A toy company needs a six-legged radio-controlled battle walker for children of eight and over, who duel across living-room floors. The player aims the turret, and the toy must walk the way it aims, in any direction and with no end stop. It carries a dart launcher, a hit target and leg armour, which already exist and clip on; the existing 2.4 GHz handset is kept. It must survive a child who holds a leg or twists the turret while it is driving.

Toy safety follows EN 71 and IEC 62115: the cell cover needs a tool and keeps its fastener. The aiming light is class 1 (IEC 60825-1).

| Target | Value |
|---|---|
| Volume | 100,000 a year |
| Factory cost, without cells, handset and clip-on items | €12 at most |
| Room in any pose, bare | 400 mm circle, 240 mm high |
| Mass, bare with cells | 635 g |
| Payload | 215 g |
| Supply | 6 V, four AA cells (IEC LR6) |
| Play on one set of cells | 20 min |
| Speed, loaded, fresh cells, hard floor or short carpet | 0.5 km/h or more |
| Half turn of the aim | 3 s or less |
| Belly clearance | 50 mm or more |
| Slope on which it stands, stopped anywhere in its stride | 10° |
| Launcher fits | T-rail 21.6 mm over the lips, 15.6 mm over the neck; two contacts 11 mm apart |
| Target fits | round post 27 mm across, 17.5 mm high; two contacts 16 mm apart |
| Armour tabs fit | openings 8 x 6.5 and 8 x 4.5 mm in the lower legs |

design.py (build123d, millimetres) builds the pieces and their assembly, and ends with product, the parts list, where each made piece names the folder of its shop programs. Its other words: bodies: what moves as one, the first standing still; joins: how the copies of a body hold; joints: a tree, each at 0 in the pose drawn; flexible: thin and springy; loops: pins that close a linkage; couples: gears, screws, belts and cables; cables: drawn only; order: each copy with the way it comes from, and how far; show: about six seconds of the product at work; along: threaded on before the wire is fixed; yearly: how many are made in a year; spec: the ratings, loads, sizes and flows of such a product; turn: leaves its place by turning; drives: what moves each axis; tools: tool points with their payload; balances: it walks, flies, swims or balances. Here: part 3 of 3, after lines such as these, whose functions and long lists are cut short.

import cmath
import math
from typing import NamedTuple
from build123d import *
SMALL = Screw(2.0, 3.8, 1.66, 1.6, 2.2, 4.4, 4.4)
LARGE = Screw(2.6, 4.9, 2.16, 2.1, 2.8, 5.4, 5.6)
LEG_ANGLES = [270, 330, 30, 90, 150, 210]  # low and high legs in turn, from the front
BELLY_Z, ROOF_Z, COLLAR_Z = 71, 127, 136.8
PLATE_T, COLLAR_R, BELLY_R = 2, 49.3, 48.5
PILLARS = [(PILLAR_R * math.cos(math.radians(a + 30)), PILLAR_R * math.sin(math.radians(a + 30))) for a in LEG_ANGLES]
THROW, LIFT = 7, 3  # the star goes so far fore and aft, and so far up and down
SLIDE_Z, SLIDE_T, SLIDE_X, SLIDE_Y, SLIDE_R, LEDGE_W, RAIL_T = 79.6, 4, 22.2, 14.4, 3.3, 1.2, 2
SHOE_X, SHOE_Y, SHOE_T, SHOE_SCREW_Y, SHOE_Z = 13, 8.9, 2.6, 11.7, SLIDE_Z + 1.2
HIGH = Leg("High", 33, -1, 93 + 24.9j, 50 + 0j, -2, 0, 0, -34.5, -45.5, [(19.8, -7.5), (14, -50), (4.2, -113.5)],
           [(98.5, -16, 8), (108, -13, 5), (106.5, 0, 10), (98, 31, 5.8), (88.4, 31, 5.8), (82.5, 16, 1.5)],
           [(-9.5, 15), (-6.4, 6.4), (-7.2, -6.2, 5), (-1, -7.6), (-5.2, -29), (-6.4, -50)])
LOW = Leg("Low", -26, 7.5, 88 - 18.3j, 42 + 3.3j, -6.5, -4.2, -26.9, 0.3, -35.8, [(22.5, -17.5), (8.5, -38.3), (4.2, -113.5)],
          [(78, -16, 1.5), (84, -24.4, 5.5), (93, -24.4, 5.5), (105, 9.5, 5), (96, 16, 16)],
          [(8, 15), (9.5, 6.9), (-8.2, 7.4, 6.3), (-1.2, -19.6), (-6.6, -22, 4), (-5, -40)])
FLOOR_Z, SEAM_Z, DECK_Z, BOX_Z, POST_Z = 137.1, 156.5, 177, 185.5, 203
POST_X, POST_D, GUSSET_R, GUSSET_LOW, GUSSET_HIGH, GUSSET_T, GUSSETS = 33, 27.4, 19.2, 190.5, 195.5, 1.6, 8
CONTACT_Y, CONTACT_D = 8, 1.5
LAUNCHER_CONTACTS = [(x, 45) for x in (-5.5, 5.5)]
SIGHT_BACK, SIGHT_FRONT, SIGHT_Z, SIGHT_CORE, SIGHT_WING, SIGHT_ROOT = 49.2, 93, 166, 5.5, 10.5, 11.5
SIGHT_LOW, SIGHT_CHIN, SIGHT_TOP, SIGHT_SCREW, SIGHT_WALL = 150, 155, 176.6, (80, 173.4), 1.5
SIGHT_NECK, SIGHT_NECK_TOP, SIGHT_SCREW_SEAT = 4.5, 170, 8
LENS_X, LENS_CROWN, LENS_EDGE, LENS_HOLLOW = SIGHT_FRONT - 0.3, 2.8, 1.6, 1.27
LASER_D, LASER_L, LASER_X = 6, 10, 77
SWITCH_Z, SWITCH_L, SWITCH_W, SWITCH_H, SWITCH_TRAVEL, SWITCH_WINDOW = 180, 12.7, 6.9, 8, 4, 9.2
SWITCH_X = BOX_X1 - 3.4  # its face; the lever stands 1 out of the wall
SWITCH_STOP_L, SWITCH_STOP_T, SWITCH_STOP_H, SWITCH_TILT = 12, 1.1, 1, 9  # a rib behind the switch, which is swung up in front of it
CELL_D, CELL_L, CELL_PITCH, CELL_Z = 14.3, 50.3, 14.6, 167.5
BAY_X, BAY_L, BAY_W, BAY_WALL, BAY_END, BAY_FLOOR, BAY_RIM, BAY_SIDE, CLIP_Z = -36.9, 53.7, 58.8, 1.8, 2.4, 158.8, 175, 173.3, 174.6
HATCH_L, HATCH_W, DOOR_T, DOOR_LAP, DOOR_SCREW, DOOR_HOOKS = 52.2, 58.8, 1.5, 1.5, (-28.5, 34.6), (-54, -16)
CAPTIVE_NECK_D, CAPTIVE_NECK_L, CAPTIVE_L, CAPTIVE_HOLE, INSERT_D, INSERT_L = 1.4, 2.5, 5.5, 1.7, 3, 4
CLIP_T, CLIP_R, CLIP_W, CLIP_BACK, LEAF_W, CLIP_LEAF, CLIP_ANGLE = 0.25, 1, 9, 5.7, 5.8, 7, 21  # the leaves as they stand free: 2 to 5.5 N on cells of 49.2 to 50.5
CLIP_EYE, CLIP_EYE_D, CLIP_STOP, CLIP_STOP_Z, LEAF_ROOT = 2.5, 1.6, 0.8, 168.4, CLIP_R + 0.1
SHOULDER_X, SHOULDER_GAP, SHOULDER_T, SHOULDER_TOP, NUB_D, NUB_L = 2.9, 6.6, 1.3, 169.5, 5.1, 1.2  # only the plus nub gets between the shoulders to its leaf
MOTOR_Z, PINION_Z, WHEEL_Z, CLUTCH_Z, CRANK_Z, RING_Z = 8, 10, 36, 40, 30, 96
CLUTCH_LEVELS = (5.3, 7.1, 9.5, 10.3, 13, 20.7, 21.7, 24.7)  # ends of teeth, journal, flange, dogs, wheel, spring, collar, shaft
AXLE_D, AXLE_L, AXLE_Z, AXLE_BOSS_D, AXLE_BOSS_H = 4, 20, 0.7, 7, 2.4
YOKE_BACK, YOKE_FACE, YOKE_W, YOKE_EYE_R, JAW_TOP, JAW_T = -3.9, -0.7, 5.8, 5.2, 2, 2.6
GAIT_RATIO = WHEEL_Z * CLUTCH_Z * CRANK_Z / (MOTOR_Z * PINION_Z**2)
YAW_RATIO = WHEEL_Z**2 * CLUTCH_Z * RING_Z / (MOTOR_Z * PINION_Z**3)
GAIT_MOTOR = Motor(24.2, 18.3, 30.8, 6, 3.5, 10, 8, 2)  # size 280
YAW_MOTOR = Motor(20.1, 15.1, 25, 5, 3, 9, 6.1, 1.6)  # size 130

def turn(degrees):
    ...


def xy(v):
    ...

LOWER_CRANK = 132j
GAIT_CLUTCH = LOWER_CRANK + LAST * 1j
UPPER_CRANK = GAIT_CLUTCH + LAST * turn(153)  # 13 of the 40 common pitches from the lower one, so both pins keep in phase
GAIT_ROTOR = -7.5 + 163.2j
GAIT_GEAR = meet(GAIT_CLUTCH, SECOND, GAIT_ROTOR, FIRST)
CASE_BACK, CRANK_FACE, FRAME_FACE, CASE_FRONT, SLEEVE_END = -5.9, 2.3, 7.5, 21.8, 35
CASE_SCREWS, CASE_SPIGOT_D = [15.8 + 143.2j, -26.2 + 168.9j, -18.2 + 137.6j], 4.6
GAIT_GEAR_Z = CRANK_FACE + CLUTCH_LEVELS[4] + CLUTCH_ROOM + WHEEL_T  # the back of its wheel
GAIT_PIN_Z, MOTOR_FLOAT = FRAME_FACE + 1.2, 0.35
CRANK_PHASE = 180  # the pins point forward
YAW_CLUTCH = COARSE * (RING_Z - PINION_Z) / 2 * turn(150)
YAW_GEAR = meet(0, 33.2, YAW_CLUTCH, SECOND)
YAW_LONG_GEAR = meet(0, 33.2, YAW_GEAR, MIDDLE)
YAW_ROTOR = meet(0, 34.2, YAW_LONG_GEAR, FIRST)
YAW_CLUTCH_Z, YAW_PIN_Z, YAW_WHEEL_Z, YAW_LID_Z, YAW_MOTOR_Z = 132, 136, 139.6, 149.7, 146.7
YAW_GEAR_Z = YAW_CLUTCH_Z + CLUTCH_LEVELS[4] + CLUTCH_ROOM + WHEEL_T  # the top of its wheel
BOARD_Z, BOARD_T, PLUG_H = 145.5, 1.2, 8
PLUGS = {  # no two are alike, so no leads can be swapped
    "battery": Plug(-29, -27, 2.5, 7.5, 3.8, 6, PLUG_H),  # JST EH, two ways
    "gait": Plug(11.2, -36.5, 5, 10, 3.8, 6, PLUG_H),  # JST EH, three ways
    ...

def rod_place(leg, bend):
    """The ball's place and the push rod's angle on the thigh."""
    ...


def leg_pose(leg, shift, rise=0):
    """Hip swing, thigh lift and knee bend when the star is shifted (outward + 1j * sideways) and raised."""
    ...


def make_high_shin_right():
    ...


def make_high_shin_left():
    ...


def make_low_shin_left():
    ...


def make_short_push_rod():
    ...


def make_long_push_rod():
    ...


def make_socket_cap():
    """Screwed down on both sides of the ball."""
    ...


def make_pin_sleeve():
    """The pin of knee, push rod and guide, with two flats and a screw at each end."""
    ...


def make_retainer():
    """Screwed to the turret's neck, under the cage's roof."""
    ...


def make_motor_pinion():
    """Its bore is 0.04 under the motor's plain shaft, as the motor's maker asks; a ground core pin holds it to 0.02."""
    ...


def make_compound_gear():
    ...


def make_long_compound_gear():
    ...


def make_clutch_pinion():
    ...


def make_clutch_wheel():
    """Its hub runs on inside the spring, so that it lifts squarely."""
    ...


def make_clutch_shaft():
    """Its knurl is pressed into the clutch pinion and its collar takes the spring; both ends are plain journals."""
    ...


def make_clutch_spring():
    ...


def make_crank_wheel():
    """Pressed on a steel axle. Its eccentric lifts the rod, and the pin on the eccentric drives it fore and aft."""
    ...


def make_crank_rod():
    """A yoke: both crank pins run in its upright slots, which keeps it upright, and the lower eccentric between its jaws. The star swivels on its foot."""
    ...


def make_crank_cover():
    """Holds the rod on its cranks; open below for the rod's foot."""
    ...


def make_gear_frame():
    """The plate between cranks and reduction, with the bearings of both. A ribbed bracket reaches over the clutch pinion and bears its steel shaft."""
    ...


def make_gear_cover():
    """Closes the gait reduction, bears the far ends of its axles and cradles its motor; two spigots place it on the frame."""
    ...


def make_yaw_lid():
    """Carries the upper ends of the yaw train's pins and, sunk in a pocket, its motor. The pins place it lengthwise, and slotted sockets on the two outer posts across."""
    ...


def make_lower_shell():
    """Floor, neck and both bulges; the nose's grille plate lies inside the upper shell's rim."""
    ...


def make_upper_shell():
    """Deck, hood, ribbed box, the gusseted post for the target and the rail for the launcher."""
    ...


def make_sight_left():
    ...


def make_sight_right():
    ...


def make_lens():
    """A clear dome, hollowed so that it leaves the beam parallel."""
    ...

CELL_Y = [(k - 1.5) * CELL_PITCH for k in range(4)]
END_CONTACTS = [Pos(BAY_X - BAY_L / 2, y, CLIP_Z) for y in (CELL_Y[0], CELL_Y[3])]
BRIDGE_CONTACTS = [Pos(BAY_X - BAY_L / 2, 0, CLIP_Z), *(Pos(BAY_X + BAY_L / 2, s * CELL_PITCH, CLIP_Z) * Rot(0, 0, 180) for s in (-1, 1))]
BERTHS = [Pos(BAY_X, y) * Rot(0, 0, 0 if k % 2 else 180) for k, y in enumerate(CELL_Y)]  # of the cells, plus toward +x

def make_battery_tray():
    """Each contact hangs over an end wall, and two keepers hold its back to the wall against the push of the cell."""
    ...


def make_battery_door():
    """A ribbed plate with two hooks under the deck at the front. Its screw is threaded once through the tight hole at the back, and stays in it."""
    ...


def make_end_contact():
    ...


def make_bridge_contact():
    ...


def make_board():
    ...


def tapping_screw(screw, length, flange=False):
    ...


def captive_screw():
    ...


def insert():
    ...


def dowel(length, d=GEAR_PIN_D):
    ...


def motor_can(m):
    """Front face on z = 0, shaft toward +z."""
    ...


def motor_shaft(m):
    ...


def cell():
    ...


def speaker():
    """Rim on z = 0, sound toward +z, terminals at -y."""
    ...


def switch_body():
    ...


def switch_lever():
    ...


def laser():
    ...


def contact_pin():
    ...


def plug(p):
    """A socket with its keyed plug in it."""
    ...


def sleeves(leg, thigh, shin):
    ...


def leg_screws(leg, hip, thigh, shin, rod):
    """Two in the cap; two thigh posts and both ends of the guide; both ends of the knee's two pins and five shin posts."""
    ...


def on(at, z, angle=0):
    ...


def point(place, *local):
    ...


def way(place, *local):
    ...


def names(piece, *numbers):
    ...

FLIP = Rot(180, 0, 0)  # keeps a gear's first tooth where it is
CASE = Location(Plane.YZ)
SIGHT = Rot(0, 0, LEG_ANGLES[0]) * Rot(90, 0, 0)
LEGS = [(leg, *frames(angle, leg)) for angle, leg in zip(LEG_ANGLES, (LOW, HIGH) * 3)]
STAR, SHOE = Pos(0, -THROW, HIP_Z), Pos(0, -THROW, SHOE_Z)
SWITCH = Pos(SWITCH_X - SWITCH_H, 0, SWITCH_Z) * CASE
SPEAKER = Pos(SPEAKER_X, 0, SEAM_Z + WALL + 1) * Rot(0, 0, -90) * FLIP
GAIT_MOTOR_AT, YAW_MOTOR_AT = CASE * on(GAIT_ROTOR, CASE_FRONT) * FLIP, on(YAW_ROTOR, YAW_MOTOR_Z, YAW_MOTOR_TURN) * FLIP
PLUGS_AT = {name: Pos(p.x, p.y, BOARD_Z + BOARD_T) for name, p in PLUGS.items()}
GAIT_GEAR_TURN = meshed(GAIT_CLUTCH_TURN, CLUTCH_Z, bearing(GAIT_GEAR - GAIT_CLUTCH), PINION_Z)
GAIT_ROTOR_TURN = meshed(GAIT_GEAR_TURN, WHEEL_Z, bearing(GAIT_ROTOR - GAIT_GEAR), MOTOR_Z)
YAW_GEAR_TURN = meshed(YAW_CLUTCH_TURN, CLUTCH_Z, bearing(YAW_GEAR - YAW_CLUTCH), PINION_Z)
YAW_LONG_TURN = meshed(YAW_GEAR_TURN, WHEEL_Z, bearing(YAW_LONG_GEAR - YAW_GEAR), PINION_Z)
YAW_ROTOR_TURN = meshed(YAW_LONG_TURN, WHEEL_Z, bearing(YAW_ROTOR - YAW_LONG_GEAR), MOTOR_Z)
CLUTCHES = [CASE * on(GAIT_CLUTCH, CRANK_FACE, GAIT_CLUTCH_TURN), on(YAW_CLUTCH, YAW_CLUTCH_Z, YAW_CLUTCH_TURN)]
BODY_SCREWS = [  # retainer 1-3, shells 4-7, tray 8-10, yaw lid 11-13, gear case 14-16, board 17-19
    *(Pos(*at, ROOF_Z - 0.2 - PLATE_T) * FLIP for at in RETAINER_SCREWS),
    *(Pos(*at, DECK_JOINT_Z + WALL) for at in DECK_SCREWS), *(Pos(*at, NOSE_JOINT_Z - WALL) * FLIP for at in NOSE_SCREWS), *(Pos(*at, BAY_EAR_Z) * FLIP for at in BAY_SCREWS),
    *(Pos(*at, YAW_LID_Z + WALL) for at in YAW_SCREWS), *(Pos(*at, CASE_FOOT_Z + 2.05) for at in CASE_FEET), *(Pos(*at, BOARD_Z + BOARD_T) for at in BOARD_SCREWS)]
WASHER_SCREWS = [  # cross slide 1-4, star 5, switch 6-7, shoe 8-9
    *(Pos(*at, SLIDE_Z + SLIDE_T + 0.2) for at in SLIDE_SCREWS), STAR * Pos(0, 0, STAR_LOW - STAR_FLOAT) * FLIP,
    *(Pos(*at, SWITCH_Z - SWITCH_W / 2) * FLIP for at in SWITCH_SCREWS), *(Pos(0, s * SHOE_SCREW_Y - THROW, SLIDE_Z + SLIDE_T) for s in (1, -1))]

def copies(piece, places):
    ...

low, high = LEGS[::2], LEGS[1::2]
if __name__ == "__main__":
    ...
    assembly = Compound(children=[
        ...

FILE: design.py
        *copies(make_low_shin_left(), [leg[3] for leg in low]),  # Low shin left
        *copies(make_high_shin_right(), [leg[3] for leg in high]),  # High shin right
        *copies(make_high_shin_left(), [leg[3] for leg in high]),  # High shin left
        *copies(make_long_push_rod(), [leg[4] for leg in low]),  # Long push rod
        *copies(make_short_push_rod(), [leg[4] for leg in high]),  # Short push rod
        *copies(make_socket_cap(), [leg[4] for leg in LEGS]),  # Socket cap
        *copies(make_pin_sleeve(), [at for leg in LEGS for at in sleeves(leg[0], leg[2], leg[3])]),  # Pin sleeve
        *copies(tapping_screw(SMALL, 6), [at for leg in LEGS for at in leg_screws(*leg)]),  # Leg screw
        Pos() * make_lower_shell(),  # Lower shell-1
        Pos() * make_upper_shell(),  # Upper shell-1
        Pos(0, 0, ROOF_Z - 0.2) * make_retainer(),  # Retainer-1
        SIGHT * make_sight_left(),  # Sight left-1
        SIGHT * make_sight_right(),  # Sight right-1
        Pos(0, -LENS_X, SIGHT_Z) * Rot(90, 0, 0) * make_lens(),  # Lens-1
        Pos(0, -LASER_X, SIGHT_Z) * Rot(90, 0, 0) * laser(),  # Aiming light-1
        SIGHT * Pos(*SIGHT_SCREW, -SIGHT_SCREW_SEAT) * FLIP * tapping_screw(SMALL, 12),  # Sight screw-1
        CASE * make_gear_frame(),  # Gear frame-1
        CASE * make_crank_cover(),  # Crank cover-1

        CASE * make_gear_cover(),  # Gear cover-1
        *copies(make_crank_wheel(), [CASE * on(at, CRANK_FACE, CRANK_PHASE) for at in (LOWER_CRANK, UPPER_CRANK)]),  # Crank wheel
        *copies(dowel(AXLE_L, AXLE_D), [CASE * on(at, AXLE_Z) for at in (LOWER_CRANK, UPPER_CRANK)]),  # Crank axle
        CASE * on(LOWER_CRANK - THROW, 0) * make_crank_rod(),  # Crank rod-1
        *copies(make_clutch_pinion(), CLUTCHES),  # Clutch pinion
        *copies(make_clutch_wheel(), CLUTCHES),  # Clutch wheel
        *copies(make_clutch_shaft(), CLUTCHES),  # Clutch shaft
        *copies(make_clutch_spring(), [at * Pos(0, 0, CLUTCH_LEVELS[4]) for at in CLUTCHES]),  # Clutch spring
        *copies(make_compound_gear(), [CASE * on(GAIT_GEAR, GAIT_GEAR_Z, GAIT_GEAR_TURN) * FLIP, on(YAW_GEAR, YAW_GEAR_Z, YAW_GEAR_TURN) * FLIP]),  # Compound gear
        on(YAW_LONG_GEAR, YAW_WHEEL_Z, YAW_LONG_TURN) * make_long_compound_gear(),  # Long compound gear-1
        *copies(make_motor_pinion(), [CASE * on(GAIT_ROTOR, CASE_FRONT - 7.4, GAIT_ROTOR_TURN), on(YAW_ROTOR, YAW_WHEEL_Z - 0.2, YAW_ROTOR_TURN)]),  # Motor pinion
        CASE * on(GAIT_GEAR, GAIT_PIN_Z) * dowel(12),  # Short gear pin-1
        *copies(dowel(16), [on(at, YAW_PIN_Z) for at in (YAW_GEAR, YAW_LONG_GEAR)]),  # Long gear pin
        GAIT_MOTOR_AT * motor_can(GAIT_MOTOR),  # Gait motor-1
        GAIT_MOTOR_AT * motor_shaft(GAIT_MOTOR),  # Gait motor shaft-1
        YAW_MOTOR_AT * motor_can(YAW_MOTOR),  # Yaw motor-1
        YAW_MOTOR_AT * motor_shaft(YAW_MOTOR),  # Yaw motor shaft-1
        Pos() * make_yaw_lid(),  # Yaw lid-1
        Pos() * make_battery_tray(),  # Battery tray-1
        Pos() * make_battery_door(),  # Battery door-1
        Pos(*DOOR_SCREW, DECK_Z + DOOR_T) * captive_screw(),  # Door screw-1
        Pos(*DOOR_SCREW, DECK_Z) * insert(),  # Door insert-1
        *copies(make_end_contact(), END_CONTACTS),  # End contact
        *copies(make_bridge_contact(), BRIDGE_CONTACTS),  # Bridge contact
        *copies(cell(), [at * Pos(BAY_L / 2 - SHOULDER_X + NUB_L - CELL_L, 0, CELL_Z) * Rot(0, 90, 0) for at in BERTHS]),  # Cell
        Pos(0, 0, BOARD_Z) * make_board(),  # Board-1
        PLUGS_AT["battery"] * plug(PLUGS["battery"]),  # Power plug-1
        PLUGS_AT["gait"] * plug(PLUGS["gait"]),  # Gait plug-1
        PLUGS_AT["launcher"] * plug(PLUGS["launcher"]),  # Plug-1
        PLUGS_AT["yaw"] * plug(PLUGS["yaw"]),  # Yaw plug-1
        PLUGS_AT["light"] * plug(PLUGS["light"]),  # Sight plug-1
        PLUGS_AT["target"] * plug(PLUGS["target"]),  # Target plug-1
        PLUGS_AT["speaker"] * plug(PLUGS["speaker"]),  # Sound plug-1
        SPEAKER * speaker(),  # Speaker-1
        SWITCH * switch_body(),  # Power switch-1
        SWITCH * switch_lever(),  # Power switch lever-1
        *copies(contact_pin(), [Pos(POST_X, s * CONTACT_Y, POST_Z) for s in (-1, 1)]),  # Target contact
        *copies(contact_pin(), [Pos(*at, DECK_Z) for at in LAUNCHER_CONTACTS]),  # Launcher contact
        *copies(tapping_screw(SMALL, 8), [Pos(*at, BELLY_Z - PLATE_T - 0.2) * FLIP for at in PILLARS]),  # Belly screw
        *copies(tapping_screw(LARGE, 8), BODY_SCREWS),  # Body screw
        *copies(tapping_screw(LARGE, 10), [CASE * on(at, FRAME_FACE - 1.5) * FLIP for at in CASE_SCREWS]),  # Case screw
        *copies(tapping_screw(LARGE, 6, flange=True), WASHER_SCREWS),  # Washer screw
    ])


# The product

def moulded(material, finish, *pieces):
    return {name: {"folder": name.lower().replace(" ", "_"), "material": material, "finish": finish} for name in pieces}


def hinge(name, base, moves, at, axis, **more):
    return {"name": name, "type": "hinge", "on": base, "moves": moves, "at": at, "axis": axis, **more}


def put(what, direction=None, travel=30):
    return {"put": [what] if isinstance(what, str) else what, **({"from": direction, "travel": travel} if direction else {})}


def leg_ranges(k):
    """How far swing, lift, knee and rod pin of leg k go from the pose as drawn, over all headings; the crank's throw ends each, not a stop."""
    leg = LEGS[k][0]
    def angles(*star):
        swing, lift, bend = leg_pose(leg, *star)
        return swing, lift, bend, rod_place(leg, bend)[1] - bend
    drawn = angles(THROW * turn(LEG_ANGLES[0] - LEG_ANGLES[k]))
    poses = [angles(THROW * turn(crank).real * turn(heading), LIFT * turn(crank).imag) for crank in range(-90, 91, 15) for heading in range(0, 360, 15)]
    return [[math.floor(min(values) - zero), math.ceil(max(values) - zero)] for values, zero in zip(zip(*poses), drawn)]


def leg_entries(k):
    """Bodies, joints, loops and steps of assembly of leg k."""
    leg, hip, thigh, shin, rod = LEGS[k]
    n, nth, up, clear = k + 1, k // 2 + 1, [0, 0, 70], 7 if leg is LOW else 11
    screws, pins = names("Leg screw", *range(15 * k + 1, 15 * k + 16)), names("Pin sleeve", 3 * k + 1, 3 * k + 2, 3 * k + 3)
    thighs, shins = ([f"{leg.name} {part} {side}-{nth}" for side in ("right", "left")] for part in ("thigh", "shin"))
    push, cap, right, left = f"{'Long' if leg is LOW else 'Short'} push rod-{nth}", f"Socket cap-{n}", way(thigh, 0, 0, 1), way(thigh, 0, 0, -1)
    aside = lambda what, by: {"put": [what], "path": [way(thigh, 0, 0, by), up]}
    bodies = {f"hip {n}": names("Hip half", 2 * n - 1, 2 * n), f"thigh {n}": [*thighs, pins[0], *screws[2:6]], f"shin {n}": [*shins, *pins[1:], *screws[6:]], f"push rod {n}": [push, cap, *screws[:2]]}
    joints = [hinge(f"swing {n}", "hub", f"hip {n}", point(hip, 0, 0, 0), [0, 0, 1]), hinge(f"lift {n}", f"hip {n}", f"thigh {n}", point(hip, 0, 0, 0), right),
              hinge(f"knee {n}", f"thigh {n}", f"shin {n}", point(shin, 0, leg.pivot, 0), right), hinge(f"rod pin {n}", f"shin {n}", f"push rod {n}", point(shin, 0, leg.pin, 0), right)]
    joints = [{**joint, "range": reach} for joint, reach in zip(joints, leg_ranges(k))]
    loops = [{"type": "slot", "between": [f"push rod {n}", f"thigh {n}"], "at": point(thigh, *xy(leg.guide), 0), "axis": right, "along": way(rod, 1, 0, 0)},
             {"type": "ball", "between": [f"push rod {n}", "star"], "at": point(rod, 0, 0, 0), "axis": way(rod, 1, 0, 0)}]
    on_ball = [aside(push, -5), aside(cap, 5), {"put": screws[:2], "path": [way(thigh, 0, 0, 9), up]}]
    shells = [aside(pins[0], 10), aside(thighs[1], -clear), aside(thighs[0], clear), put(screws[2:5], right), put(screws[5], left), put(pins[1:], right), put(shins[1], left), put(shins[0], right),
              put([screws[6], screws[8], *screws[10:12]], right), put([screws[7], screws[9], *screws[12:]], left)]
    return bodies, joints, loops, on_ball, shells


def clutch_steps(n, axis):
    back = [-v for v in axis]
    return {"group": f"clutch {n}", "steps": [put(f"Clutch shaft-{n}"), put(f"Clutch spring-{n}", back), put(f"Clutch wheel-{n}", back), put(f"Clutch pinion-{n}", back)]}


def couple(follows, drive, ratio, *between):
    return {"follows": follows, "drive": drive, "ratio": ratio, "between": list(between)}


X, Y, Z, NX, NZ = [1, 0, 0], [0, 1, 0], [0, 0, 1], [-1, 0, 0], [0, 0, -1]
ENTRIES = [leg_entries(k) for k in range(6)]
GAIT_NAME, YAW_NAME = "small brushed DC motor 280, 6 V, 9500 rpm", "small brushed DC motor 130, 6 V, 12500 rpm"
GAIT_RPM, YAW_RPM = 7600, 10500  # at the rated torque, on fresh cells
PIN_NAME = "nickel-plated brass contact pin 1.5 x 5, knurled to 1.6, head 2.8"
SWITCH_NAME = "slide switch SPDT, 12.7 x 6.9, 4 mm travel, lever 4"  # 3 A
CLUTCH_PARTS = ("Clutch pinion", "Clutch wheel", "Clutch shaft", "Clutch spring")
SOCKETS = [f"{name}-1" for name in ("Power plug", "Gait plug", "Plug", "Yaw plug", "Sight plug", "Target plug", "Sound plug")]
CONTACT_PINS = [*names("Target contact", 1, 2), *names("Launcher contact", 1, 2)]
BLACK = "#151517 plastic"

LEAD_D, LEAD_BEND = 1, 3.4  # 26 AWG stranded


def lead(colour, *corners):
    """A lead in the turret, dressed round the corners of its way."""
    corners, through = [Vector(c) for c in corners], []
    runs = [(b - a).normalized() for a, b in zip(corners, corners[1:])]
    mark = lambda at, run: through.append(["turret", [round(v, 2) for v in at], [round(v, 3) for v in run]])
    mark(corners[0], runs[0])
    for corner, before, after in zip(corners[1:], runs, runs[1:]):
        reach = LEAD_BEND * math.tan(math.radians(before.get_angle(after) / 2))
        mark(corner - before * reach, before)
        mark(corner + after * reach, after)
    mark(corners[-1], runs[-1])
    return {"d": LEAD_D, "finish": f"{colour} plastic", "through": through}


def pole(name, side, rise=3.5):
    """Where a lead leaves its plug, and its first corner, which lies so far over the tall plugs."""
    p, face = PLUGS[name], BOARD_Z + BOARD_T
    x = p.x + side * p.span / 2
    return (x, p.y, face + p.high), (x, p.y, face + PLUG_H + rise)


def from_contact(y):
    """From an end contact's eye down through the tray's notch."""
    x = BAY_X - BAY_L / 2 - BAY_END - CLIP_T - LEAD_D / 2
    return (x, y, CLIP_Z - CLIP_R - CLIP_BACK + CLIP_EYE), (x, y, 161.2), (x + 4.7, y, 159.3), (x + 8.8, y, 156)


def over_motor(x):
    """The lane between the gait motor's sleeve and the deck, up into the ribbed box."""
    return (x, -24.5, 169.4), (x, -14.5, 179.4)


def tab(motor_at, motor, side):
    return point(motor_at, side * (0.33 * motor.d + 0.7), 0, -motor.body - motor.tabs / 2)


SWITCH_PINS = [point(SWITCH, x, 0, -3.2) for x in (0, 4.7)]  # the common, and the one that the lever joins it to when it is on
YAW_TABS, GAIT_TABS = ([tab(at, motor, side) for side in (1, -1)] for at, motor in ((YAW_MOTOR_AT, YAW_MOTOR), (GAIT_MOTOR_AT, GAIT_MOTOR)))
CABLES = [  # those from the upper shell are slack enough to lift it 30 and reach the plugs
    # Cells to switch, switch to board, board back to the cells
    lead("red", *from_contact(CELL_Y[0]), (-49, -21.9, 156), (-38, -20.5, 156), (-22, -21, 156), (-16, -32.4, 156), (-8.5, -32.6, 156), (0, -33.4, 165), (24.2, -33.4, 169.4), *over_motor(24.2), (31, 0, SWITCH_Z), SWITCH_PINS[0]),
    lead("red", *pole("battery", -1), (-24, -33.4, 158.2), (-12, -33, 162), (-2, -32, 169.4), (22.9, -32, 169.4), *over_motor(22.9), (27, 3, 182), (38, 4.7, SWITCH_Z), SWITCH_PINS[1]),
    lead("black", *pole("battery", 1), (-25, -12, 158.1), (-25, 8, 158.1), (-50, 21.9, 156), *from_contact(CELL_Y[3])[::-1]),
    # Speaker
    *(lead(colour, *pole("speaker", s), (-47 + s, -12, 158.1), (-51, 1.1 * s, 156), (-57.5, 1.1 * s, 156), (-62.5, 1.1 * s, 160.2), (-70.5, 1.1 * s, 162), (-74, 1.5 * s, 163.6), (-77, 1.5 * s, 163.6)) for colour, s in (("white", -1), ("blue", 1))),
    # Yaw motor: under the tray and round the back of the gear case
    lead("yellow", *pole("yaw", -1), (-14.5, -24, 158.1), (-14.5, 21, 158.1), (-6, 40.6, 158.1), (-2.5, 40.6, 173.2), YAW_TABS[0]),
    lead("green", *pole("yaw", 1), (-11, 22.5, 158.1), (-2.8, 24, 158.1), (-2.8, 26, 173.2), YAW_TABS[1]),
    # Launcher contacts: under the tray and up the back wall
    *(lead(colour, *pole("launcher", s), (-18.5 + s, 24, 158.1), (-11 + 1.2 * s, 43 - 0.8 * s, 158.1), (x, y, 161.5 - 1.5 * s + 3 * (s > 0)), (x, y, DECK_Z - 5)) for colour, s, (x, y) in zip(("brown", "purple"), (-1, 1), LAUNCHER_CONTACTS)),
    # Aiming light: a loop, then through the sight's neck
    *(lead(colour, *pole("light", s, 4.6), (1.5 + s, -40.2 + 0.7 * s, 159.3), (18, -40.2 + 0.7 * s, 159.3), (18, -40.2 + 0.7 * s, 167), (-0.8 * s, -40.2 + 0.7 * s, 167), (-0.8 * s, -56, SIGHT_Z), (-0.8 * s, -LASER_X, SIGHT_Z))
      for colour, s in (("black", -1), ("red", 1))),
    # Target contacts, up the post
    *(lead(colour, *pole("target", s, 8.5 - s), (x, -35.5 - s, 165.5 - s), over_motor(x)[0], (x, -15.5 - s, 178.4 - s), (50 + 1.5 * s, -15.5 - s, 180.5 - s), (POST_X, s * CONTACT_Y - 1, 184), (POST_X, s * CONTACT_Y, POST_Z - 5))
      for colour, s, x in (("grey", -1, 25.5), ("orange", 1, 26.8))),
    # Gait motor, from below
    lead("red", *pole("gait", -1, 5), (22, -32, 157), (25.5, -23, 149), (40, -3, 149), (GAIT_TABS[0][0], GAIT_TABS[0][1], 151), GAIT_TABS[0]),
    lead("black", *pole("gait", 1, 4.2), (23.5, -33.5, 157.5), (26.8, -23, 147.6), (36, -16.2, 148), (GAIT_TABS[1][0], GAIT_TABS[1][1], 151), GAIT_TABS[1]),
]


product = {
    "name": "Six-legged radio-controlled battle walker (Space Warrior core)",
    "yearly": 100000,
    "pieces": {
        **moulded("ABS", BLACK, "Cage", "Belly cover", "Hip half", "Lower shell", "Upper shell", "Sight left", "Sight right", "Battery tray", "Battery door", "Crank cover",
                  *(f"{leg.name} {part} {side}" for leg in (LOW, HIGH) for part in ("thigh", "shin") for side in ("right", "left"))),
        **moulded("acetal (POM)", "white plastic", "Ring gear", "Retainer", "Crank wheel", "Clutch wheel", "Long compound gear", "Motor pinion", "Gear cover", "Yaw lid"),
        **moulded("acetal (POM)", BLACK, "Cross slide", "Long push rod", "Short push rod", "Socket cap"),
        **moulded("PA6", "#e8e0c8 plastic", "Compound gear", "Clutch pinion", "Gear frame"),
        **moulded("PA6", BLACK, "Pin sleeve", "Slide shoe"),
        **moulded("PA6-GF30", BLACK, "Star", "Crank rod"),
        **moulded("PC", "clear", "Lens"),
        "Clutch shaft": {"folder": "clutch_shaft", "material": "cold-heading steel C10C", "finish": "steel"},
        "Clutch spring": {"folder": "clutch_spring", "material": "spring steel", "finish": "steel"},
        "End contact": {"folder": "end_contact", "material": "spring steel", "finish": "nickel", "flexible": True},
        "Bridge contact": {"folder": "bridge_contact", "material": "spring steel", "finish": "nickel", "flexible": True},
        "Board": {"folder": "board", "material": "FR4", "finish": "green"},
        "Leg screw": {"bought": "TAPPING 2x6", "finish": "blackened steel"},
        "Door screw": {"bought": "captive pan-head screw M2 x 5.5, neck 1.4 x 2.5", "material": "steel", "finish": "blackened steel", "grams": 0.2,
                       "threads": [{"male": True, "d": SMALL.d, "pitch": 0.4, "from": [0, 0, -CAPTIVE_NECK_L], "to": [0, 0, -CAPTIVE_L]}]},
        "Door insert": {"bought": "INSERT M2x4"},
        "Sight screw": {"bought": "TAPPING 2x12", "finish": "zinc steel"},
        "Belly screw": {"bought": "TAPPING 2x8", "finish": "blackened steel"},
        "Body screw": {"bought": "TAPPING 2.6x8", "finish": "blackened steel"},
        "Case screw": {"bought": "TAPPING 2.6x10"},
        "Washer screw": {"bought": "washer-head tapping screw 2.6 x 6, flange 8", "material": "steel", "finish": "zinc steel", "grams": 0.6, "threads": [{"male": True, "d": LARGE.d, "pitch": -1.17, "from": [0, 0, 0], "to": [0, 0, -6]}]},
        "Crank axle": {"bought": "ISO2338 4x20"},
        "Short gear pin": {"bought": "ISO2338 2x12"},
        "Long gear pin": {"bought": "ISO2338 2x16"},
        "Gait motor": {"bought": GAIT_NAME, "material": "steel", "finish": "zinc steel", "grams": 41.5},
        "Gait motor shaft": {"bought": GAIT_NAME, "material": "steel", "finish": "steel", "grams": 0.3},
        "Yaw motor": {"bought": YAW_NAME, "material": "steel", "finish": "zinc steel", "grams": 16.6},
        "Yaw motor shaft": {"bought": YAW_NAME, "material": "steel", "finish": "steel", "grams": 0.27},
        "Cell": {"bought": "CELL AA"},
        "Power plug": {"bought": "JST EH two-way socket with keyed plug, 3 A", "material": "PA6", "finish": "white plastic", "grams": 0.25},
        "Gait plug": {"bought": "JST EH three-way socket with keyed plug, 3 A", "material": "PA6", "finish": "white plastic", "grams": 0.33},
        "Plug": {"bought": "JST PH two-way socket with keyed plug, 2 A", "material": "PA6", "finish": "white plastic", "grams": 0.2},
        "Yaw plug": {"bought": "JST PH three-way socket with keyed plug, 2 A", "material": "PA6", "finish": "white plastic", "grams": 0.27},
        "Sight plug": {"bought": "JST ZH two-way socket with keyed plug, 1 A", "material": "PA6", "finish": "white plastic", "grams": 0.1},
        "Target plug": {"bought": "JST ZH three-way socket with keyed plug, 1 A", "material": "PA6", "finish": "white plastic", "grams": 0.13},
        "Sound plug": {"bought": "Molex PicoBlade two-way socket with keyed plug, 1 A", "material": "PA6", "finish": "white plastic", "grams": 0.09},
        "Speaker": {"bought": "Mylar toy speaker 28 x 5, 32 ohm, 0.5 W", "material": "zinc steel", "finish": "zinc steel", "grams": 5.5},
        "Power switch": {"bought": SWITCH_NAME, "material": "zinc steel", "finish": "zinc steel", "grams": 1.54},
        "Power switch lever": {"bought": SWITCH_NAME, "material": "pom", "finish": "black plastic", "grams": 0.3},
        "Aiming light": {"bought": "laser diode module 6 x 10 with driver, 650 nm, class 1, 2.7 to 6 V, 20 mA", "material": "brass", "finish": "brass", "grams": 1.5},
        **{name: {"bought": PIN_NAME, "material": "brass", "finish": "nickel", "grams": 0.12} for name in ("Target contact", "Launcher contact")},
    },
    "bodies": {
        "hub": ["Cage-1", "Belly cover-1", "Ring gear-1", *names("Belly screw", *range(1, 7)), *names("Washer screw", 1, 2, 3, 4)],
        "turret": [*(f"{name}-1" for name in ("Lower shell", "Upper shell", "Retainer", "Sight left", "Sight right", "Lens", "Aiming light", "Sight screw", "Gear frame", "Crank cover", "Gear cover", "Short gear pin",
                                              "Gait motor", "Yaw motor", "Yaw lid", "Battery tray", "Battery door", "Door screw", "Door insert", "Board", "Speaker", "Power switch")),
                   *names("Long gear pin", 1, 2), *names("End contact", 1, 2), *names("Bridge contact", 1, 2, 3), *names("Cell", 1, 2, 3, 4), *SOCKETS, *CONTACT_PINS,
                   *names("Body screw", *range(1, 20)), *names("Case screw", 1, 2, 3), *names("Washer screw", 6, 7)],
        "switch lever": ["Power switch lever-1"],
        "lower crank": ["Crank wheel-1", "Crank axle-1"], "upper crank": ["Crank wheel-2", "Crank axle-2"], "crank rod": ["Crank rod-1", "Washer screw-5"], "star": ["Star-1"],
        "cross slide": ["Cross slide-1", *names("Washer screw", 8, 9)], "slide shoe": ["Slide shoe-1"],
        "gait clutch": [f"{part}-1" for part in CLUTCH_PARTS], "gait gear": ["Compound gear-1"], "gait rotor": ["Gait motor shaft-1", "Motor pinion-1"],
        "yaw clutch": [f"{part}-2" for part in CLUTCH_PARTS], "yaw gear": ["Compound gear-2"], "yaw long gear": ["Long compound gear-1"], "yaw rotor": ["Yaw motor shaft-1", "Motor pinion-2"],
        **{name: members for entry in ENTRIES for name, members in entry[0].items()},
    },
    "joins": [
        # The pegs of ring gear and hip halves work in shear; once turret and belly cover are on, neither can draw out
        ["Ring gear-1", "Cage-1", "press"], *([f"Hip half-{2 * n - 1}", f"Hip half-{2 * n}", "press"] for n in range(1, 7)),
        *([f"Clutch shaft-{n}", f"Clutch pinion-{n}", "press"] for n in (1, 2)), *([f"Crank axle-{n}", f"Crank wheel-{n}", "press"] for n in (1, 2)),
        ["Motor pinion-1", "Gait motor shaft-1", "press"], ["Motor pinion-2", "Yaw motor shaft-1", "press"],
        ["Short gear pin-1", "Gear frame-1", "press"], *([pin, "Lower shell-1", "press"] for pin in names("Long gear pin", 1, 2)),
        *([pin, "Upper shell-1", "press"] for pin in [*CONTACT_PINS, "Door insert-1"]),
        *([socket, "Board-1", "solder"] for socket in SOCKETS),
        ["Speaker-1", "Lower shell-1", "glue"],
    ],
    "joints": [
        hinge("yaw", "hub", "turret", [0, 0, ROOF_Z + 1], Z),
        hinge("gait", "turret", "lower crank", point(CASE, *xy(LOWER_CRANK), FRAME_FACE + 1), X),
        hinge("upper crank", "turret", "upper crank", point(CASE, *xy(UPPER_CRANK), FRAME_FACE + 1), X),
        *(hinge(name, "turret", name, point(CASE, *xy(at), GAIT_GEAR_Z), X) for name, at in (("gait clutch", GAIT_CLUTCH), ("gait gear", GAIT_GEAR), ("gait rotor", GAIT_ROTOR))),
        *(hinge(name, "turret", name, [*xy(at), YAW_MOTOR_Z], Z) for name, at in (("yaw clutch", YAW_CLUTCH), ("yaw gear", YAW_GEAR), ("yaw long gear", YAW_LONG_GEAR), ("yaw rotor", YAW_ROTOR))),
        {"name": "cross slide", "type": "slide", "on": "hub", "moves": "cross slide", "at": [0, -THROW, SLIDE_Z + SLIDE_T / 2], "axis": Y, "range": [0, 2 * THROW]},
        {"name": "slide shoe", "type": "slide", "on": "cross slide", "moves": "slide shoe", "at": point(SHOE, 0, 0, SHOE_T / 2), "axis": X, "range": [-THROW, THROW]},
        {"name": "star lift", "type": "slide", "on": "slide shoe", "moves": "star", "at": point(SHOE, 0, 0, SHOE_T / 2), "axis": Z, "range": [-LIFT, LIFT]},
        hinge("star swivel", "star", "crank rod", point(STAR, 0, 0, 0), Z),
        {"name": "power", "type": "slide", "on": "turret", "moves": "switch lever", "at": point(SWITCH, 0, 0, SWITCH_H), "axis": way(SWITCH, 1, 0, 0), "range": [0, SWITCH_TRAVEL]},
        *(joint for entry in ENTRIES for joint in entry[1]),
    ],
    "loops": [
        *({"type": "slot", "between": ["crank rod", crank], "at": point(CASE, *xy(at - THROW), (YOKE_BACK + YOKE_FACE) / 2), "axis": X, "along": Z} for crank, at in (("lower crank", LOWER_CRANK), ("upper crank", UPPER_CRANK))),
        {"type": "slot", "between": ["crank rod", "lower crank"], "at": point(CASE, *xy(LOWER_CRANK - LIFT), (YOKE_FACE + JAW_TOP) / 2), "axis": X, "along": Y},
        *(loop for entry in ENTRIES for loop in entry[2]),
    ],
    "couples": [
        couple("gait clutch", "gait", -CRANK_Z / PINION_Z, "Clutch pinion-1", "Crank wheel-1"),
        couple("upper crank", "gait clutch", -PINION_Z / CRANK_Z, "Crank wheel-2", "Clutch pinion-1"),
        couple("gait gear", "gait clutch", -CLUTCH_Z / PINION_Z, "Compound gear-1", "Clutch wheel-1"),
        couple("gait rotor", "gait gear", -WHEEL_Z / MOTOR_Z, "Motor pinion-1", "Compound gear-1"),
        couple("yaw clutch", "yaw", -RING_Z / PINION_Z, "Clutch pinion-2", "Ring gear-1"),
        couple("yaw gear", "yaw clutch", -CLUTCH_Z / PINION_Z, "Compound gear-2", "Clutch wheel-2"),
        couple("yaw long gear", "yaw gear", -WHEEL_Z / PINION_Z, "Long compound gear-1", "Compound gear-2"),
        couple("yaw rotor", "yaw long gear", -WHEEL_Z / MOTOR_Z, "Motor pinion-2", "Long compound gear-1"),
    ],
    # Gait: 2 mN m at the motor through 54 to 1 and three meshes of 94%. The clutch slips at 0.39, before the motor stalls: 0.44 on fresh cells.
    # Yaw: 0.7 mN m through 622 to 1 and four meshes; its clutch slips at 1.2 N m, and the motor stalls at 1.5.
    "drives": [
        {"joint": "gait", "by": ["Gait motor-1", "Gait motor shaft-1"], "rated": 0.09, "peak": 0.39, "speed": round(6 * GAIT_RPM / GAIT_RATIO), "brake": False},
        {"joint": "yaw", "by": ["Yaw motor-1", "Yaw motor shaft-1"], "rated": 0.34, "peak": 1.2, "speed": round(6 * YAW_RPM / YAW_RATIO), "brake": False},
    ],
    # The gait drive pushes with 56 N at most on one ball, or 15 to 20 N across one foot; star, sockets, push rods and cross slide bear that without yielding.
    "tools": [{"on": "Upper shell-1", "at": [0, 0, DECK_Z], "payload_kg": 0.215}],  # the middle of launcher (on its rail), target (on the post) and armour (on the shins)
    "balances": True,  # it walks; on three feet it tips at 17 degrees
    # Rails: VM, 6 V from four AA cells through the power switch, plug J1 (3 A), the resettable fuse F1 against shorts (holds 1.25 A) and Q11 against reversed cells;
    #        0.7 A walking, 2.8 A with all three motors starting;
    #        +3V3, 0.06 A from the regulator U2, for controller, radio and aiming light.
    # Gait motor, 1.9 A stalled on these cells: bridge Q3 to Q6 (10 A), shunt R4, plug J6 (3 A).
    # Yaw motor, 0.9 A stalled: bridge Q7 to Q10 (4 A), plug J3 (2 A). The launcher's motor, 0.9 A: transistor Q16, plug J7 (2 A). Both return through shunt R14.
    # The bridges are interlocked, and coast or brake. U1 reads the shunts, and switches off a motor that draws over 1.1 A (gait) or 0.55 A for a second.
    # Speaker: transistor Q2, plug J2 (1 A).  Aiming light: transistor Q1, plug J4 (1 A).  Target's hit switch: an input of U1, plug J5.
    # There is no stop button: the power switch cuts everything, and the bridges open when the radio falls silent.
    "cables": CABLES,
    "order": [
        clutch_steps(1, X), clutch_steps(2, Z),
        {"group": "gait motor", "steps": [put("Gear cover-1"), put(["Gait motor-1", "Gait motor shaft-1"], X, 40), put("Motor pinion-1", NX)]},
        *({"group": f"crank {n}", "steps": [put(f"Crank wheel-{n}"), put(f"Crank axle-{n}", X)]} for n in (1, 2)),
        {"group": "gait drive", "steps": [  # greased; both crank pins point the same way, or the rod does not go on
            put("Gear frame-1"), put("Short gear pin-1", X), put("@crank 1", NX), put("@crank 2", NX), put("@clutch 1", X), put("Compound gear-1", X), put("@gait motor", X),
            put("Crank rod-1", NX), put("Crank cover-1", NX), put(names("Case screw", 1, 2, 3), NX)]},
        {"group": "yaw motor", "steps": [put("Yaw lid-1"), put(["Yaw motor-1", "Yaw motor shaft-1"], Z, 40), put("Motor pinion-2", NZ)]},
        {"group": "board", "steps": [put("Board-1"), put(SOCKETS, Z)]},
        {"group": "sight", "steps": [put("Sight right-1"), put(["Lens-1", "Aiming light-1"], X), put("Sight left-1", X), put("Sight screw-1", X)]},
        {"group": "tray", "steps": [put("Battery tray-1"), put([*names("End contact", 1, 2), *names("Bridge contact", 1, 2, 3)], Z)]},
        {"group": "turret top", "steps": [
            put("Upper shell-1"), put(CONTACT_PINS, Z), put("Door insert-1", Z),
            {"put": ["Power switch-1", "Power switch lever-1"], "turn": {"at": [SWITCH_X + 0.5, 0, SWITCH_Z + SWITCH_W / 2], "axis": Y, "angle": -SWITCH_TILT},
             "path": [way(Rot(0, -SWITCH_TILT, 0), -6, 0, 0), [0, 0, -40]]}, put(names("Washer screw", 6, 7), NZ, 40),
            put("@tray", NZ), put(names("Body screw", 8, 9, 10), NZ), put("@sight", NZ)]},
        {"group": "turret", "steps": [  # the leads are soldered to their parts first, and plugged in before the top goes on
            put("Lower shell-1"), put(names("Long gear pin", 1, 2), Z, 40), put("Long compound gear-1", Z, 40), put("@clutch 2", Z, 40), put("Compound gear-2", Z, 40),
            put("@board", Z), put(names("Body screw", 17, 18, 19), Z, 40), put("@gait drive", Z, 90), put(names("Body screw", 14, 15, 16), Z, 40), put("@yaw motor", Z, 40), put(names("Body screw", 11, 12, 13), Z, 40),
            put("Speaker-1", Z), put("@turret top", Z, 40), put(names("Body screw", 4, 5), Z, 40), put(names("Body screw", 6, 7), NZ, 40)]},
        # Balls, guide slots, sleeves, trunnions and the hips' stubs and end faces get silicone grease: the gait drive cannot work them dry
        {"group": "legs", "steps": [put("Star-1"), *(step for entry in ENTRIES[::2] + ENTRIES[1::2] for step in entry[3]), *(step for entry in ENTRIES[1::2] + ENTRIES[::2] for step in entry[4])]},
        {"group": "belly", "steps": [put("Belly cover-1"), put("Cross slide-1", Z), put("Slide shoe-1", Z), put(names("Washer screw", 1, 2, 3, 4, 8, 9), Z)]},  # greased
        put("Cage-1"), put("Ring gear-1", Z), put("@turret", Z, 60), put("Retainer-1", NZ, 70), put(names("Body screw", 1, 2, 3), NZ, 70),
        # Upside down, with the cranks forward: a comb holds the hip halves square, the legs come on the nest in which they were built, and the belly on its jig pin
        put(names("Hip half", *range(1, 13, 2)), NZ, 70), put("@legs", NZ, 80), put("Washer screw-5", NZ, 110), put(names("Hip half", *range(2, 13, 2)), NZ, 110),
        put("@belly", NZ, 90), put(names("Belly screw", *range(1, 7)), NZ, 90),
        *(put(copy, Z, 50) for copy in names("Cell", 1, 2, 3, 4)), {"put": ["Battery door-1"], "path": [[0, 2, 0], [0, 0, 40]]}, put("Door screw-1", Z, 40),
    ],
    "show": [{"move": {"power": SWITCH_TRAVEL}, "seconds": 0.3}, {"light": True, "seconds": 0.2}, {"move": {"gait": 360}, "seconds": 1.5, "steady": True}, {"move": {"yaw": 180}, "seconds": 1.5},
             {"move": {"gait": 720}, "seconds": 1.5, "steady": True}],
    "spec": {"size": [278, 327, 205], "grams": 635, "volts": 6, "run_hours": 0.33},
}
